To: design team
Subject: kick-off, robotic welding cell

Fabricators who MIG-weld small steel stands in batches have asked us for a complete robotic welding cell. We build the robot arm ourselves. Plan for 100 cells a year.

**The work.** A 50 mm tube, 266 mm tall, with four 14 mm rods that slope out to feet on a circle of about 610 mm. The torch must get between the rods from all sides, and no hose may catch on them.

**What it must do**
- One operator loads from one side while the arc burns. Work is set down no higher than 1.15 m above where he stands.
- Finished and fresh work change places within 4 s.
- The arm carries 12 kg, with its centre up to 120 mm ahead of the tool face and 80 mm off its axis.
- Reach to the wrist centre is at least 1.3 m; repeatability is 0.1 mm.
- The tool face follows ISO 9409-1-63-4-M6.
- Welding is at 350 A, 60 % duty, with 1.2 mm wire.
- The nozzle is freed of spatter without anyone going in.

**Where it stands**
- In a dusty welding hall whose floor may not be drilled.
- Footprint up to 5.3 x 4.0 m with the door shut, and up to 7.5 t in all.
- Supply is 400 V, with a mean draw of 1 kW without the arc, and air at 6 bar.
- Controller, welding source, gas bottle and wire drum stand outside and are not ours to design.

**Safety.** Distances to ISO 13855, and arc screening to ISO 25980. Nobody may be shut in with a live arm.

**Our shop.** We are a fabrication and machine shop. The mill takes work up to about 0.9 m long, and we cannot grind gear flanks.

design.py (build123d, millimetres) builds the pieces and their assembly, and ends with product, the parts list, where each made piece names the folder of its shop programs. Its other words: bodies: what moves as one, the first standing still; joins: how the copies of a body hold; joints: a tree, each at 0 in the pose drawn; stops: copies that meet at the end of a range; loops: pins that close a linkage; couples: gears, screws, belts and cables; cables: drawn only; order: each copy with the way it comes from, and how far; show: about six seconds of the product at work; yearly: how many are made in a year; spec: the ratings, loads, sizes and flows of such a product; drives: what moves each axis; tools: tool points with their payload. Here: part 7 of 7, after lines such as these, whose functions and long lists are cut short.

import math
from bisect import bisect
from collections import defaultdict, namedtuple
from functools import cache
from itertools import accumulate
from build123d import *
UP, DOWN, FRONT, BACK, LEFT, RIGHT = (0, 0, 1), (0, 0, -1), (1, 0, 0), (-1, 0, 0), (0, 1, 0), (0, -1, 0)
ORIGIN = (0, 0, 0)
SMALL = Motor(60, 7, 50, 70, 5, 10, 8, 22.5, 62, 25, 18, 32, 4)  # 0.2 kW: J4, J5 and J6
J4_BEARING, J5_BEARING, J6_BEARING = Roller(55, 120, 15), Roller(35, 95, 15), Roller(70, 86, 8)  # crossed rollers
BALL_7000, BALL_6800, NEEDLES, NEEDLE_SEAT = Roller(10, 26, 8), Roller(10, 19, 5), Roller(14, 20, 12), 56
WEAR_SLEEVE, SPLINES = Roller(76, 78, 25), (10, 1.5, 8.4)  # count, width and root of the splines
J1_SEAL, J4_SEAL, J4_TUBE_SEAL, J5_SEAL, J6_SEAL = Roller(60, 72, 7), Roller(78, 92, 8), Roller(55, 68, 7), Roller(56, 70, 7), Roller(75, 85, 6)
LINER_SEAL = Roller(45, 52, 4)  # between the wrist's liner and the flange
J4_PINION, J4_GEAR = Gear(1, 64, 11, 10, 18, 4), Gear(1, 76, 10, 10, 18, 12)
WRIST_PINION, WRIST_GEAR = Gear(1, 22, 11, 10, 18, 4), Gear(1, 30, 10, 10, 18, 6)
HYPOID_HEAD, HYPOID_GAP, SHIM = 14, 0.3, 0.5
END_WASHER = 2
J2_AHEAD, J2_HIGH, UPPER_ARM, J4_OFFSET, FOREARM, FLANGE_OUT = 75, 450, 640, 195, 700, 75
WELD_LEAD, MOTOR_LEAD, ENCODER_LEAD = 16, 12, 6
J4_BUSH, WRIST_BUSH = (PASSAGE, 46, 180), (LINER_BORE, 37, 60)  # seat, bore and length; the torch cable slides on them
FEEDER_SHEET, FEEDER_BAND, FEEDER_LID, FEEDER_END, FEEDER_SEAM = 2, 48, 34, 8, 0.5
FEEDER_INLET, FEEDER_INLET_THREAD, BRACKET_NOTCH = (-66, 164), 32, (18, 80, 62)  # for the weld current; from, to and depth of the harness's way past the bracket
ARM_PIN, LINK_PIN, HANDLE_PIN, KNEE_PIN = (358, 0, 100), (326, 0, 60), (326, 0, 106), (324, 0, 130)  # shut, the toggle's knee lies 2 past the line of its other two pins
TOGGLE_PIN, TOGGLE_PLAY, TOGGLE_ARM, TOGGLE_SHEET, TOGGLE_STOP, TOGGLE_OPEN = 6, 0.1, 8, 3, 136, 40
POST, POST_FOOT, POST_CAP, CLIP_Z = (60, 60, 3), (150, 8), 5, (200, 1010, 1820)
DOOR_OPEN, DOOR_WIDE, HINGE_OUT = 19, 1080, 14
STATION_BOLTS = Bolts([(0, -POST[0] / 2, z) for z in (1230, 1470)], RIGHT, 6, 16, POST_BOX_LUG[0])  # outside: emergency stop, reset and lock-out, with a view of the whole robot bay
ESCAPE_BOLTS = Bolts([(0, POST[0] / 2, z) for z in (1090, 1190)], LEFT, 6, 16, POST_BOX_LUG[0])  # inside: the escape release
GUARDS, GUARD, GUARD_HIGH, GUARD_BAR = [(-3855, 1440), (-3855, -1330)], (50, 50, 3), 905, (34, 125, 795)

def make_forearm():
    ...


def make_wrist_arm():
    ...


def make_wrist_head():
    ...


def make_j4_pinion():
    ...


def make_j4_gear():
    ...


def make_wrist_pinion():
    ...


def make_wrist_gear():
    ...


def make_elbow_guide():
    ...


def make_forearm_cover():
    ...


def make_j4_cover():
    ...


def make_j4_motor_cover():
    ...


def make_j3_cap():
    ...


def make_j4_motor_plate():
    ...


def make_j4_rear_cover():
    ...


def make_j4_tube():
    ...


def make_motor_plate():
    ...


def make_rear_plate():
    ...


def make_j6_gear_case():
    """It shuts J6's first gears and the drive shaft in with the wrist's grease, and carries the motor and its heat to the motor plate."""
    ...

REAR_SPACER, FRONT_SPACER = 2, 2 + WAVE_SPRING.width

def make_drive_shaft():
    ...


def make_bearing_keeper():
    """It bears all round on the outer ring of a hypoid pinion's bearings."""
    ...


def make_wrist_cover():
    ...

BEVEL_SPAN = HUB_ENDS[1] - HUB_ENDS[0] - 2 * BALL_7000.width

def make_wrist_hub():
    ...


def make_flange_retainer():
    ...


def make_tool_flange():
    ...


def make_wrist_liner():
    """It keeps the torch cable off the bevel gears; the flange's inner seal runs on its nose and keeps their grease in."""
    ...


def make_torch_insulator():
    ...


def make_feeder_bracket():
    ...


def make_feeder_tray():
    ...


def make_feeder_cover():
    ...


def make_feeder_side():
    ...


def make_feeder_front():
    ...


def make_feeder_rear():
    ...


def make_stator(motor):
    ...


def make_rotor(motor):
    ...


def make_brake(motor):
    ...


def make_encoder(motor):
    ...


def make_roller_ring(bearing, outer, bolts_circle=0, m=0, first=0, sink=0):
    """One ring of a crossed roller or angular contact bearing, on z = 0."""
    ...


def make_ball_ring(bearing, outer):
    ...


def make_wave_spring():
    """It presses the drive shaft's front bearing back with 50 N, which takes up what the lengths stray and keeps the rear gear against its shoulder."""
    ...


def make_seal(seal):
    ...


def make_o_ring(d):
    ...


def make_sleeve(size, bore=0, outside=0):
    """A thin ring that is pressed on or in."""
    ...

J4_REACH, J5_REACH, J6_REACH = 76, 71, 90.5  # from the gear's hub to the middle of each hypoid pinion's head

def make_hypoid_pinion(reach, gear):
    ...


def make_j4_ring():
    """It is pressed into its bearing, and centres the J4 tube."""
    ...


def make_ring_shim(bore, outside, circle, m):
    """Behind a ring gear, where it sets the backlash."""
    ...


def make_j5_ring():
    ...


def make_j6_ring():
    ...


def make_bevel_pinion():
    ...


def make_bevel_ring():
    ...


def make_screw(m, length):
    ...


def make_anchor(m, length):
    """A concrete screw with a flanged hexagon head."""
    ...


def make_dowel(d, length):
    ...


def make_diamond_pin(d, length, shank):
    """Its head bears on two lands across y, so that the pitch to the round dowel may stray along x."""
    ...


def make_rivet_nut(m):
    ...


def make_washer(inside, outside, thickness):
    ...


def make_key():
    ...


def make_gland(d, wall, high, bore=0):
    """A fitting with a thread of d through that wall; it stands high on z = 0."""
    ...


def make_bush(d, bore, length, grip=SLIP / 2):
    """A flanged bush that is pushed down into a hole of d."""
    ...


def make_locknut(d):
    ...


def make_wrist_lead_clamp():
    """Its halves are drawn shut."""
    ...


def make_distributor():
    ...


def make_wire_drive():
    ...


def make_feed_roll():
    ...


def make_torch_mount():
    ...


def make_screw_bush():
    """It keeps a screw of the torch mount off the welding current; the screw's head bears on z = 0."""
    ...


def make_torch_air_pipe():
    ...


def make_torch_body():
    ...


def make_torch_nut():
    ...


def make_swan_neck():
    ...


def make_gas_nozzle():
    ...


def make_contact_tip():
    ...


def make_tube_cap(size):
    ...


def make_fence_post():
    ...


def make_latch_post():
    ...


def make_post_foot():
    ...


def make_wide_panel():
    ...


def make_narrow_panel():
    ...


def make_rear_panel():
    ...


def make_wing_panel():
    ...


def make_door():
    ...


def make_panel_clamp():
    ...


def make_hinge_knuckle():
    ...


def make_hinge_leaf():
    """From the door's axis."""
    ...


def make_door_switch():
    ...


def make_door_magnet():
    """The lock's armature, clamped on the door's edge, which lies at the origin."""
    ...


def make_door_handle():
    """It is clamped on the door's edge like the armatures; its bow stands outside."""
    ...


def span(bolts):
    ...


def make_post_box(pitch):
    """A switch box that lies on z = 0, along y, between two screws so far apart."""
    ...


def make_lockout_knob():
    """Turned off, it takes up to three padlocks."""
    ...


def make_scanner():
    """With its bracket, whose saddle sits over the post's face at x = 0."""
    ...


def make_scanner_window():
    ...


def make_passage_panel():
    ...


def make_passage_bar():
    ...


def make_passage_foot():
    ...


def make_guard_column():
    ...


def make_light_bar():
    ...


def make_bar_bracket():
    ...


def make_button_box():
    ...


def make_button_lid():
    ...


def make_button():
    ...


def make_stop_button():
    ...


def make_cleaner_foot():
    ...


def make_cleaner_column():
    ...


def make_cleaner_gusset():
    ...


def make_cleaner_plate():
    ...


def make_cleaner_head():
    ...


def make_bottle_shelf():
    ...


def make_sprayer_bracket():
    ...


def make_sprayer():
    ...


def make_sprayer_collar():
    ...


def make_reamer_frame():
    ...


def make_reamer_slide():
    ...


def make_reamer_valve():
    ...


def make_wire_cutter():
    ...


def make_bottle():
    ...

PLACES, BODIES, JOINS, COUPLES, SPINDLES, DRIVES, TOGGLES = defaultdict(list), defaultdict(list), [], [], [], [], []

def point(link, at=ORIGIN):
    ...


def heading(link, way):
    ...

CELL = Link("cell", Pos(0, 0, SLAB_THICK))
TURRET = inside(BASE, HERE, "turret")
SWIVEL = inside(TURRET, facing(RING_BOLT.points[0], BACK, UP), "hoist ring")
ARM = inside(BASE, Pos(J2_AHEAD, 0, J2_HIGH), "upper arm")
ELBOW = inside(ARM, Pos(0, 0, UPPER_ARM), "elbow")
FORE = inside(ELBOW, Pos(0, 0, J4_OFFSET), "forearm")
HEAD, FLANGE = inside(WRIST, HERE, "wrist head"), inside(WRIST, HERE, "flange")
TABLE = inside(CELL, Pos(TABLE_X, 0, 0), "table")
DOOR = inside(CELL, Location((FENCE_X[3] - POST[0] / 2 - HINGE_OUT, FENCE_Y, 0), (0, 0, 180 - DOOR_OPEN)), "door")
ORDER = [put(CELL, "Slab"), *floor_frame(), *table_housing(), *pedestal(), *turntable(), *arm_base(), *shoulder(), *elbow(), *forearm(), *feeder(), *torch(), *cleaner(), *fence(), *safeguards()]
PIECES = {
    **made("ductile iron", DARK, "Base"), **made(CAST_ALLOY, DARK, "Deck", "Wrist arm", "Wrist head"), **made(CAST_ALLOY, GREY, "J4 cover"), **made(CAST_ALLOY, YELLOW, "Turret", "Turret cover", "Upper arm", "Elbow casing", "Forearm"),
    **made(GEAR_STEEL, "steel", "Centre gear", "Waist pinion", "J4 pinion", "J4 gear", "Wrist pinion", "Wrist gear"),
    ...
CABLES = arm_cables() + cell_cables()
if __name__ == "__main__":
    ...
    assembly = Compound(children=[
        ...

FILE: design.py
        *[at * make_seal(J4_SEAL) for at in PLACES["J4 seal"]],  # J4 seal
        *[at * make_j4_ring() for at in PLACES["J4 ring gear"]],  # J4 ring gear
        *[at * make_ring_shim(J4_BEARING.bore, 80, 65, 5) for at in PLACES["J4 ring shim"]],  # J4 ring shim
        *[at * make_stator(SMALL) for at in PLACES["Small stator"]],  # Small stator
        *[at * make_brake(SMALL) for at in PLACES["Small brake"]],  # Small brake
        *[at * make_encoder(SMALL) for at in PLACES["Small encoder"]],  # Small encoder
        *[at * make_rotor(SMALL) for at in PLACES["Small rotor"]],  # Small rotor
        *[at * make_hypoid_pinion(J4_REACH, J4_GEAR) for at in PLACES["J4 hypoid pinion"]],  # J4 hypoid pinion
        *[at * make_roller_ring(BALL_7000, False) for at in PLACES["Bearing 7000 inner"]],  # Bearing 7000 inner
        *[at * make_roller_ring(BALL_7000, True) for at in PLACES["Bearing 7000 outer"]],  # Bearing 7000 outer
        *[at * make_key() for at in PLACES["Key"]],  # Key
        *[at * make_sleeve(NEEDLES, outside=0.04) for at in PLACES["Needle bearing"]],  # Needle bearing
        *[at * make_washer(20, BALL_7000.outside - 0.2, SHIM) for at in PLACES["Shim"]],  # Shim
        *[at * make_j4_motor_plate() for at in PLACES["J4 motor plate"]],  # J4 motor plate
        *[at * make_o_ring(50) for at in PLACES["O-ring 50"]],  # O-ring 50
        *[at * make_j4_pinion() for at in PLACES["J4 pinion"]],  # J4 pinion
        *[at * make_washer(4.3, 13, END_WASHER) for at in PLACES["Washer M4"]],  # Washer M4
        *[at * make_j4_motor_cover() for at in PLACES["J4 motor cover"]],  # J4 motor cover
        *[at * make_j4_gear() for at in PLACES["J4 gear"]],  # J4 gear
        *[at * make_j4_cover() for at in PLACES["J4 cover"]],  # J4 cover
        *[at * make_elbow_guide() for at in PLACES["Elbow guide"]],  # Elbow guide
        *[at * make_j3_cap() for at in PLACES["J3 cap"]],  # J3 cap
        *[at * make_forearm() for at in PLACES["Forearm"]],  # Forearm
        *[at * make_sleeve(WEAR_SLEEVE, bore=-0.08) for at in PLACES["Wear sleeve"]],  # Wear sleeve
        *[at * make_flange_retainer() for at in PLACES["Flange retainer"]],  # Flange retainer
        *[at * make_seal(J6_SEAL) for at in PLACES["J6 seal"]],  # J6 seal
        *[at * make_tool_flange() for at in PLACES["Tool flange"]],  # Tool flange
        *[at * make_roller_ring(J6_BEARING, False) for at in PLACES["J6 bearing inner"]],  # J6 bearing inner
        *[at * make_roller_ring(J6_BEARING, True) for at in PLACES["J6 bearing outer"]],  # J6 bearing outer
        *[at * make_bevel_ring() for at in PLACES["Bevel ring"]],  # Bevel ring
        *[at * make_washer(J6_BEARING.bore + 0.1, 75, SHIM) for at in PLACES["Bevel ring shim"]],  # Bevel ring shim
        *[at * make_wrist_hub() for at in PLACES["Wrist hub"]],  # Wrist hub
        *[at * make_washer(10.05, 14, BEVEL_SPAN) for at in PLACES["Spacer tube"]],  # Spacer tube
        *[at * make_bevel_pinion() for at in PLACES["Bevel pinion"]],  # Bevel pinion
        *[at * make_washer(10.1, 14, SHIM) for at in PLACES["Shaft shim"]],  # Shaft shim
        *[at * make_wrist_head() for at in PLACES["Wrist head"]],  # Wrist head
        *[at * make_wrist_liner() for at in PLACES["Wrist liner"]],  # Wrist liner
        *[at * make_seal(LINER_SEAL) for at in PLACES["Liner seal"]],  # Liner seal
        *[at * make_wrist_arm() for at in PLACES["Wrist arm"]],  # Wrist arm
        *[at * make_seal(J5_SEAL) for at in PLACES["J5 seal"]],  # J5 seal
        *[at * make_roller_ring(J5_BEARING, False, 45, 4) for at in PLACES["J5 bearing inner"]],  # J5 bearing inner
        *[at * make_roller_ring(J5_BEARING, True, 83, 4, 22.5, 4) for at in PLACES["J5 bearing outer"]],  # J5 bearing outer
        *[at * make_j5_ring() for at in PLACES["J5 ring gear"]],  # J5 ring gear
        *[at * make_ring_shim(J5_BEARING.bore, 58, 45, 4) for at in PLACES["J5 ring shim"]],  # J5 ring shim
        *[at * make_j6_ring() for at in PLACES["J6 ring gear"]],  # J6 ring gear
        *[at * make_hypoid_pinion(J5_REACH, WRIST_GEAR) for at in PLACES["J5 hypoid pinion"]],  # J5 hypoid pinion
        *[at * make_hypoid_pinion(J6_REACH, WRIST_GEAR) for at in PLACES["J6 hypoid pinion"]],  # J6 hypoid pinion
        *[at * make_bearing_keeper() for at in PLACES["Bearing keeper"]],  # Bearing keeper
        *[at * make_wrist_gear() for at in PLACES["Wrist gear"]],  # Wrist gear
        *[at * make_dowel(5, 18) for at in PLACES["Dowel 5x18"]],  # Dowel 5x18
        *[at * make_diamond_pin(5, 18, 9) for at in PLACES["Diamond pin 5x18"]],  # Diamond pin 5x18
        *[at * make_dowel(5, 28) for at in PLACES["Dowel 5x28"]],  # Dowel 5x28
        *[at * make_diamond_pin(5, 28, 9) for at in PLACES["Diamond pin 5x28"]],  # Diamond pin 5x28
        *[at * make_motor_plate() for at in PLACES["Motor plate"]],  # Motor plate
        *[at * make_wrist_pinion() for at in PLACES["Wrist pinion"]],  # Wrist pinion
        *[at * make_j6_gear_case() for at in PLACES["J6 gear case"]],  # J6 gear case
        *[at * make_ball_ring(BALL_6800, False) for at in PLACES["Bearing 6800 inner"]],  # Bearing 6800 inner
        *[at * make_ball_ring(BALL_6800, True) for at in PLACES["Bearing 6800 outer"]],  # Bearing 6800 outer
        *[at * make_drive_shaft() for at in PLACES["Drive shaft"]],  # Drive shaft
        *[at * make_washer(10, 13, REAR_SPACER) for at in PLACES["Spacer"]],  # Spacer
        *[at * make_washer(10, 13, FRONT_SPACER) for at in PLACES["Long spacer"]],  # Long spacer
        *[at * make_wave_spring() for at in PLACES["Wave spring"]],  # Wave spring
        *[at * make_rear_plate() for at in PLACES["Rear plate"]],  # Rear plate
        *[at * make_o_ring(100) for at in PLACES["O-ring 100"]],  # O-ring 100
        *[at * make_wrist_cover() for at in PLACES["Wrist cover"]],  # Wrist cover
        *[at * make_forearm_cover() for at in PLACES["Forearm cover"]],  # Forearm cover
        *[at * make_wrist_lead_clamp() for at in PLACES["Wrist lead clamp"]],  # Wrist lead clamp
        *[at * make_j4_rear_cover() for at in PLACES["J4 rear cover"]],  # J4 rear cover
        *[at * make_seal(J4_TUBE_SEAL) for at in PLACES["J4 tube seal"]],  # J4 tube seal
        *[at * make_j4_tube() for at in PLACES["J4 tube"]],  # J4 tube
        *[at * make_o_ring(116) for at in PLACES["O-ring 116"]],  # O-ring 116
        *[at * make_bush(*J4_BUSH) for at in PLACES["Cable bush"]],  # Cable bush
        *[at * make_bush(*WRIST_BUSH) for at in PLACES["Wrist bush"]],  # Wrist bush
        *[at * make_feeder_tray() for at in PLACES["Feeder tray"]],  # Feeder tray
        *[at * make_wire_drive() for at in PLACES["Wire drive"]],  # Wire drive
        *[at * make_feed_roll() for at in PLACES["Feed roll"]],  # Feed roll
        *[at * make_feeder_front() for at in PLACES["Feeder front"]],  # Feeder front
        *[at * make_gland(20, FEEDER_END, 22) for at in PLACES["Gland 20"]],  # Gland 20
        *[at * make_locknut(20) for at in PLACES["Locknut 20"]],  # Locknut 20
        *[at * make_gland(16, FEEDER_END, 20) for at in PLACES["Gland 16"]],  # Gland 16
        *[at * make_locknut(16) for at in PLACES["Locknut 16"]],  # Locknut 16
        *[at * make_gland(16, FEEDER_END, 20) for at in PLACES["Feeder socket"]],  # Feeder socket
        *[at * make_gland(FEEDER_INLET_THREAD, FEEDER_END, 12, WELD_LEAD + 1) for at in PLACES["Gland 32"]],  # Gland 32
        *[at * make_gland(16, FEEDER_END, 20, 4) for at in PLACES["Wire inlet"]],  # Wire inlet
        *[at * make_feeder_rear() for at in PLACES["Feeder rear"]],  # Feeder rear
        *[at * make_feeder_cover() for at in PLACES["Feeder cover"]],  # Feeder cover
        *[at * make_feeder_side() for at in PLACES["Feeder side"]],  # Feeder side
        *[at * make_feeder_bracket() for at in PLACES["Feeder bracket"]],  # Feeder bracket
        *[at * make_distributor() for at in PLACES["Distributor"]],  # Distributor
        *[at * make_dowel(6, 12) for at in PLACES["Dowel 6x12"]],  # Dowel 6x12
        *[at * make_torch_insulator() for at in PLACES["Torch insulator"]],  # Torch insulator
        *[at * make_torch_mount() for at in PLACES["Torch mount"]],  # Torch mount
        *[at * make_torch_air_pipe() for at in PLACES["Torch air pipe"]],  # Torch air pipe
        *[at * make_screw_bush() for at in PLACES["Screw bush"]],  # Screw bush
        *[at * make_torch_body() for at in PLACES["Torch body"]],  # Torch body
        *[at * make_torch_nut() for at in PLACES["Torch nut"]],  # Torch nut
        *[at * make_swan_neck() for at in PLACES["Swan neck"]],  # Swan neck
        *[at * make_gas_nozzle() for at in PLACES["Gas nozzle"]],  # Gas nozzle
        *[at * make_contact_tip() for at in PLACES["Contact tip"]],  # Contact tip
        *[at * make_cleaner_foot() for at in PLACES["Cleaner foot"]],  # Cleaner foot
        *[at * make_cleaner_column() for at in PLACES["Cleaner column"]],  # Cleaner column
        *[at * make_cleaner_gusset() for at in PLACES["Cleaner gusset"]],  # Cleaner gusset
        *[at * make_bottle_shelf() for at in PLACES["Bottle shelf"]],  # Bottle shelf
        *[at * make_cleaner_plate() for at in PLACES["Cleaner plate"]],  # Cleaner plate
        *[at * make_cleaner_head() for at in PLACES["Cleaner head"]],  # Cleaner head
        *[at * make_rivet_nut(6) for at in PLACES["Rivet nut M6"]],  # Rivet nut M6
        *[at * make_sprayer_bracket() for at in PLACES["Sprayer bracket"]],  # Sprayer bracket
        *[at * make_sprayer() for at in PLACES["Sprayer"]],  # Sprayer
        *[at * make_sprayer_collar() for at in PLACES["Sprayer collar"]],  # Sprayer collar
        *[at * make_reamer_frame() for at in PLACES["Reamer frame"]],  # Reamer frame
        *[at * make_reamer_slide() for at in PLACES["Reamer slide"]],  # Reamer slide
        *[at * make_reamer_valve() for at in PLACES["Reamer valve"]],  # Reamer valve
        *[at * make_wire_cutter() for at in PLACES["Wire cutter"]],  # Wire cutter
        *[at * make_bottle() for at in PLACES["Yellow bottle"]],  # Yellow bottle
        *[at * make_bottle() for at in PLACES["Grey bottle"]],  # Grey bottle
        *[at * make_post_foot() for at in PLACES["Post foot"]],  # Post foot
        *[at * make_fence_post() for at in PLACES["Fence post"]],  # Fence post
        *[at * make_latch_post() for at in PLACES["Latch post"]],  # Latch post
        *[at * make_tube_cap(POST) for at in PLACES["Post cap"]],  # Post cap
        *[at * make_panel_clamp() for at in PLACES["Panel clamp"]],  # Panel clamp
        *[at * make_wide_panel() for at in PLACES["Wide panel"]],  # Wide panel
        *[at * make_narrow_panel() for at in PLACES["Narrow panel"]],  # Narrow panel
        *[at * make_rear_panel() for at in PLACES["Rear panel"]],  # Rear panel
        *[at * make_wing_panel() for at in PLACES["Wing panel"]],  # Wing panel
        *[at * make_hinge_knuckle() for at in PLACES["Hinge knuckle"]],  # Hinge knuckle
        *[at * make_hinge_leaf() for at in PLACES["Hinge leaf"]],  # Hinge leaf
        *[at * make_door() for at in PLACES["Door"]],  # Door
        *[at * make_door_magnet() for at in PLACES["Door magnet"]],  # Door magnet
        *[at * make_door_switch() for at in PLACES["Door switch"]],  # Door switch
        *[at * make_post_foot() for at in PLACES["Guard foot"]],  # Guard foot
        *[at * make_guard_column() for at in PLACES["Guard column"]],  # Guard column
        *[at * make_tube_cap(GUARD) for at in PLACES["Guard cap"]],  # Guard cap
        *[at * make_rivet_nut(5) for at in PLACES["Rivet nut M5"]],  # Rivet nut M5
        *[at * make_bar_bracket() for at in PLACES["Bar bracket"]],  # Bar bracket
        *[at * make_light_bar() for at in PLACES["Light bar"]],  # Light bar
        *[at * make_button() for at in PLACES["White button"]],  # White button
        *[at * make_button() for at in PLACES["Green button"]],  # Green button
        *[at * make_button() for at in PLACES["Red button"]],  # Red button
        *[at * make_stop_button() for at in PLACES["Stop button"]],  # Stop button
        *[at * make_button_box() for at in PLACES["Button box"]],  # Button box
        *[at * make_button_lid() for at in PLACES["Button lid"]],  # Button lid
        *[at * make_door_handle() for at in PLACES["Door handle"]],  # Door handle
        *[at * make_post_box(span(STATION_BOLTS)) for at in PLACES["Door station"]],  # Door station
        *[at * make_stop_button() for at in PLACES["Door stop button"]],  # Door stop button
        *[at * make_button() for at in PLACES["Door reset button"]],  # Door reset button
        *[at * make_lockout_knob() for at in PLACES["Lock-out knob"]],  # Lock-out knob
        *[at * make_post_box(span(ESCAPE_BOLTS)) for at in PLACES["Escape box"]],  # Escape box
        *[at * make_stop_button() for at in PLACES["Escape button"]],  # Escape button
        *[at * make_scanner() for at in PLACES["Scanner"]],  # Scanner
        *[at * make_scanner_window() for at in PLACES["Scanner window"]],  # Scanner window
        *[at * make_passage_foot() for at in PLACES["Passage foot"]],  # Passage foot
        *[at * make_passage_panel() for at in PLACES["Passage panel"]],  # Passage panel
        *[at * make_passage_bar() for at in PLACES["Passage bar"]],  # Passage bar
        *[at * make_anchor(10, 70) for at in PLACES["Anchor 10x70"]],  # Anchor 10x70
        *[at * make_anchor(12, 80) for at in PLACES["Anchor 12x80"]],  # Anchor 12x80
        *[at * make_screw(3, 6) for at in PLACES["Screw M3x6 with nylon patch"]],  # Screw M3x6 with nylon patch
        *[at * make_screw(3, 10) for at in PLACES["Screw M3x10 with nylon patch"]],  # Screw M3x10 with nylon patch
        *[at * make_screw(3, 20) for at in PLACES["Screw M3x20 with nylon patch"]],  # Screw M3x20 with nylon patch
        *[at * make_screw(4, 10) for at in PLACES["Screw M4x10 with nylon patch"]],  # Screw M4x10 with nylon patch
        *[at * make_screw(4, 12) for at in PLACES["Screw M4x12 with nylon patch"]],  # Screw M4x12 with nylon patch
        *[at * make_screw(4, 16) for at in PLACES["Screw M4x16 with nylon patch"]],  # Screw M4x16 with nylon patch
        *[at * make_screw(4, 20) for at in PLACES["Screw M4x20 with nylon patch"]],  # Screw M4x20 with nylon patch
        *[at * make_screw(4, 25) for at in PLACES["Screw M4x25 with nylon patch"]],  # Screw M4x25 with nylon patch
        *[at * make_screw(5, 8) for at in PLACES["Screw M5x8 with nylon patch"]],  # Screw M5x8 with nylon patch
        *[at * make_screw(5, 10) for at in PLACES["Screw M5x10 with nylon patch"]],  # Screw M5x10 with nylon patch
        *[at * make_screw(5, 12) for at in PLACES["Screw M5x12 with nylon patch"]],  # Screw M5x12 with nylon patch
        *[at * make_screw(5, 16) for at in PLACES["Screw M5x16 with nylon patch"]],  # Screw M5x16 with nylon patch
        *[at * make_screw(5, 20) for at in PLACES["Screw M5x20 with nylon patch"]],  # Screw M5x20 with nylon patch
        *[at * make_screw(5, 25) for at in PLACES["Screw M5x25 with nylon patch"]],  # Screw M5x25 with nylon patch
        *[at * make_screw(5, 35) for at in PLACES["Screw M5x35 with nylon patch"]],  # Screw M5x35 with nylon patch
        *[at * make_screw(5, 40) for at in PLACES["Screw M5x40 with nylon patch"]],  # Screw M5x40 with nylon patch
        *[at * make_screw(5, 50) for at in PLACES["Screw M5x50 with nylon patch"]],  # Screw M5x50 with nylon patch
        *[at * make_screw(6, 8) for at in PLACES["Screw M6x8 with nylon patch"]],  # Screw M6x8 with nylon patch
        *[at * make_screw(6, 10) for at in PLACES["Screw M6x10 with nylon patch"]],  # Screw M6x10 with nylon patch
        *[at * make_screw(6, 12) for at in PLACES["Screw M6x12 with nylon patch"]],  # Screw M6x12 with nylon patch
        *[at * make_screw(6, 16) for at in PLACES["Screw M6x16 with nylon patch"]],  # Screw M6x16 with nylon patch
        *[at * make_screw(6, 20) for at in PLACES["Screw M6x20 with nylon patch"]],  # Screw M6x20 with nylon patch
        *[at * make_screw(6, 25) for at in PLACES["Screw M6x25 with nylon patch"]],  # Screw M6x25 with nylon patch
        *[at * make_screw(6, 35) for at in PLACES["Screw M6x35 with nylon patch"]],  # Screw M6x35 with nylon patch
        *[at * make_screw(8, 12) for at in PLACES["Screw M8x12 with nylon patch"]],  # Screw M8x12 with nylon patch
        *[at * make_screw(8, 25) for at in PLACES["Screw M8x25 with nylon patch"]],  # Screw M8x25 with nylon patch
        *[at * make_screw(8, 35) for at in PLACES["Screw M8x35 with nylon patch"]],  # Screw M8x35 with nylon patch
        *[at * make_screw(8, 40) for at in PLACES["Screw M8x40 with nylon patch"]],  # Screw M8x40 with nylon patch
        *[at * make_screw(8, 75) for at in PLACES["Screw M8x75 with nylon patch"]],  # Screw M8x75 with nylon patch
        *[at * make_screw(10, 12) for at in PLACES["Screw M10x12 with nylon patch"]],  # Screw M10x12 with nylon patch
        *[at * make_screw(10, 35) for at in PLACES["Screw M10x35 with nylon patch"]],  # Screw M10x35 with nylon patch
        *[at * make_screw(12, 35) for at in PLACES["Screw M12x35 with nylon patch"]],  # Screw M12x35 with nylon patch
        *[at * make_screw(12, 40) for at in PLACES["Screw M12x40 with nylon patch"]],  # Screw M12x40 with nylon patch
        *[at * make_screw(16, 40) for at in PLACES["Screw M16x40 with nylon patch"]],  # Screw M16x40 with nylon patch
    ])


def hinge(name, on, link, way, limits=None, at=ORIGIN, **more):
    return {"name": name, "type": "hinge", "on": on.body, "moves": link.body, "at": point(link, at), "axis": heading(link, way), **({"range": limits} if limits else {}), **more}


def toggle_joints(k, link, handle, arm):
    """Past centre, the squeezed pad keeps the handle on its stop."""
    return [hinge(link.body, TABLE, link, LEFT, [0, TOGGLE_OPEN], LINK_PIN, holds_by=[f"Toggle clamp pad-{k + 1}", f"Workpiece-{k // 4 + 1}"]),
            hinge(handle.body, link, handle, LEFT, at=KNEE_PIN), hinge(arm.body, TABLE, arm, LEFT, at=ARM_PIN)]


def pose(*angles):
    return {f"J{axis}": angle for axis, angle in enumerate(angles, 1)}


ABOVE_CLEANER = pose(-98.1, 4.7, -38.8, 0, -6.5, 0)

product = {
    "name": "Robotic welding cell with a six-axis arm and a two-station turntable",
    "yearly": 100,
    "pieces": PIECES,
    "bodies": dict(BODIES),
    "joins": JOINS,
    # the ranges are the arm's own; in this cell the controller's zones keep it off the table and the fence
    "joints": [hinge("J1", CELL, TURRET, UP, [-170, 170]), hinge("J2", TURRET, ARM, LEFT, [-105, 145]),
               hinge("J3", ARM, ELBOW, RIGHT, [-95, 200]),  # against the upper arm; the controller also limits the forearm to 445 degrees against the horizon
               hinge("J4", ELBOW, FORE, FRONT, [-190, 190]), hinge("J5", FORE, HEAD, RIGHT, [-140, 140]), hinge("J6", HEAD, FLANGE, FRONT, [-270, 270]),
               hinge("table", CELL, TABLE, UP, [-180, 0]), hinge("door", CELL, DOOR, DOWN, [-DOOR_OPEN, 90 - DOOR_OPEN], holds_by="hand"),  # shut, its three locks hold it until the arm and the table stand still
               hinge("hoist ring", TURRET, SWIVEL, UP, holds_by="hand"), *[joint for k, toggle in enumerate(TOGGLES) for joint in toggle_joints(k, *toggle)], *SPINDLES],
    "stops": [{"joint": "door", "at": -DOOR_OPEN, "between": ["Door magnet-2", "Door switch-2"]},
              *[{"joint": toggle.link.body, "at": 0, "between": [f"Toggle clamp {part}-{k}" for part in ("handle", "arm")]} for k, toggle in enumerate(TOGGLES, 1)]],
    "loops": [{"between": [handle.body, arm.body], "at": point(arm, HANDLE_PIN), "axis": heading(arm, LEFT)} for _, handle, arm in TOGGLES],
    "couples": COUPLES,
    "drives": DRIVES,
    "tools": [{"on": "Tool flange-1", "at": point(FLANGE, (FLANGE_OUT, 0, 0)), "payload_kg": 12}],
    "cables": CABLES,
    "order": ORDER,
    "show": [{"move": {"door": -DOOR_OPEN}, "seconds": 0.3}, {"move": pose(-9.5, 4.5, -26.3, 10.2, -60.4, 154.9), "seconds": 0.7}, {"move": pose(-6.8, 14, -23.3, 11.3, -53.7, 156.2), "seconds": 0.3},
             {"move": {**pose(-9.3, 19.4, -16.2, 10.2, -60.5, 131.6), "feed roll": 500}, "seconds": 0.5}, {"move": {**pose(-10, 27.6, -5.8, 7.7, -69.5, 112.8), "feed roll": 1000}, "seconds": 0.5},
             {"move": pose(-15.3, 23.1, -2.9, 5.6, -75.8, 107.1), "seconds": 0.2}, {"move": ABOVE_CLEANER, "seconds": 0.7},
             {"move": {**pose(-98.1, 11, -42.6, 0, 3.7, 0), "table": -90}, "seconds": 1.5}, {"move": {**ABOVE_CLEANER, "table": -180}, "seconds": 1.5},
             {"move": pose(0, 0, 0, 0, 0, 0), "seconds": 0.7}],
    "spec": {"grams": 6750000, "volts": 400, "watts": 1000},  # estimate: arm 140 kg, the rest of the cell 1,210 kg, slab 5,400 kg
}
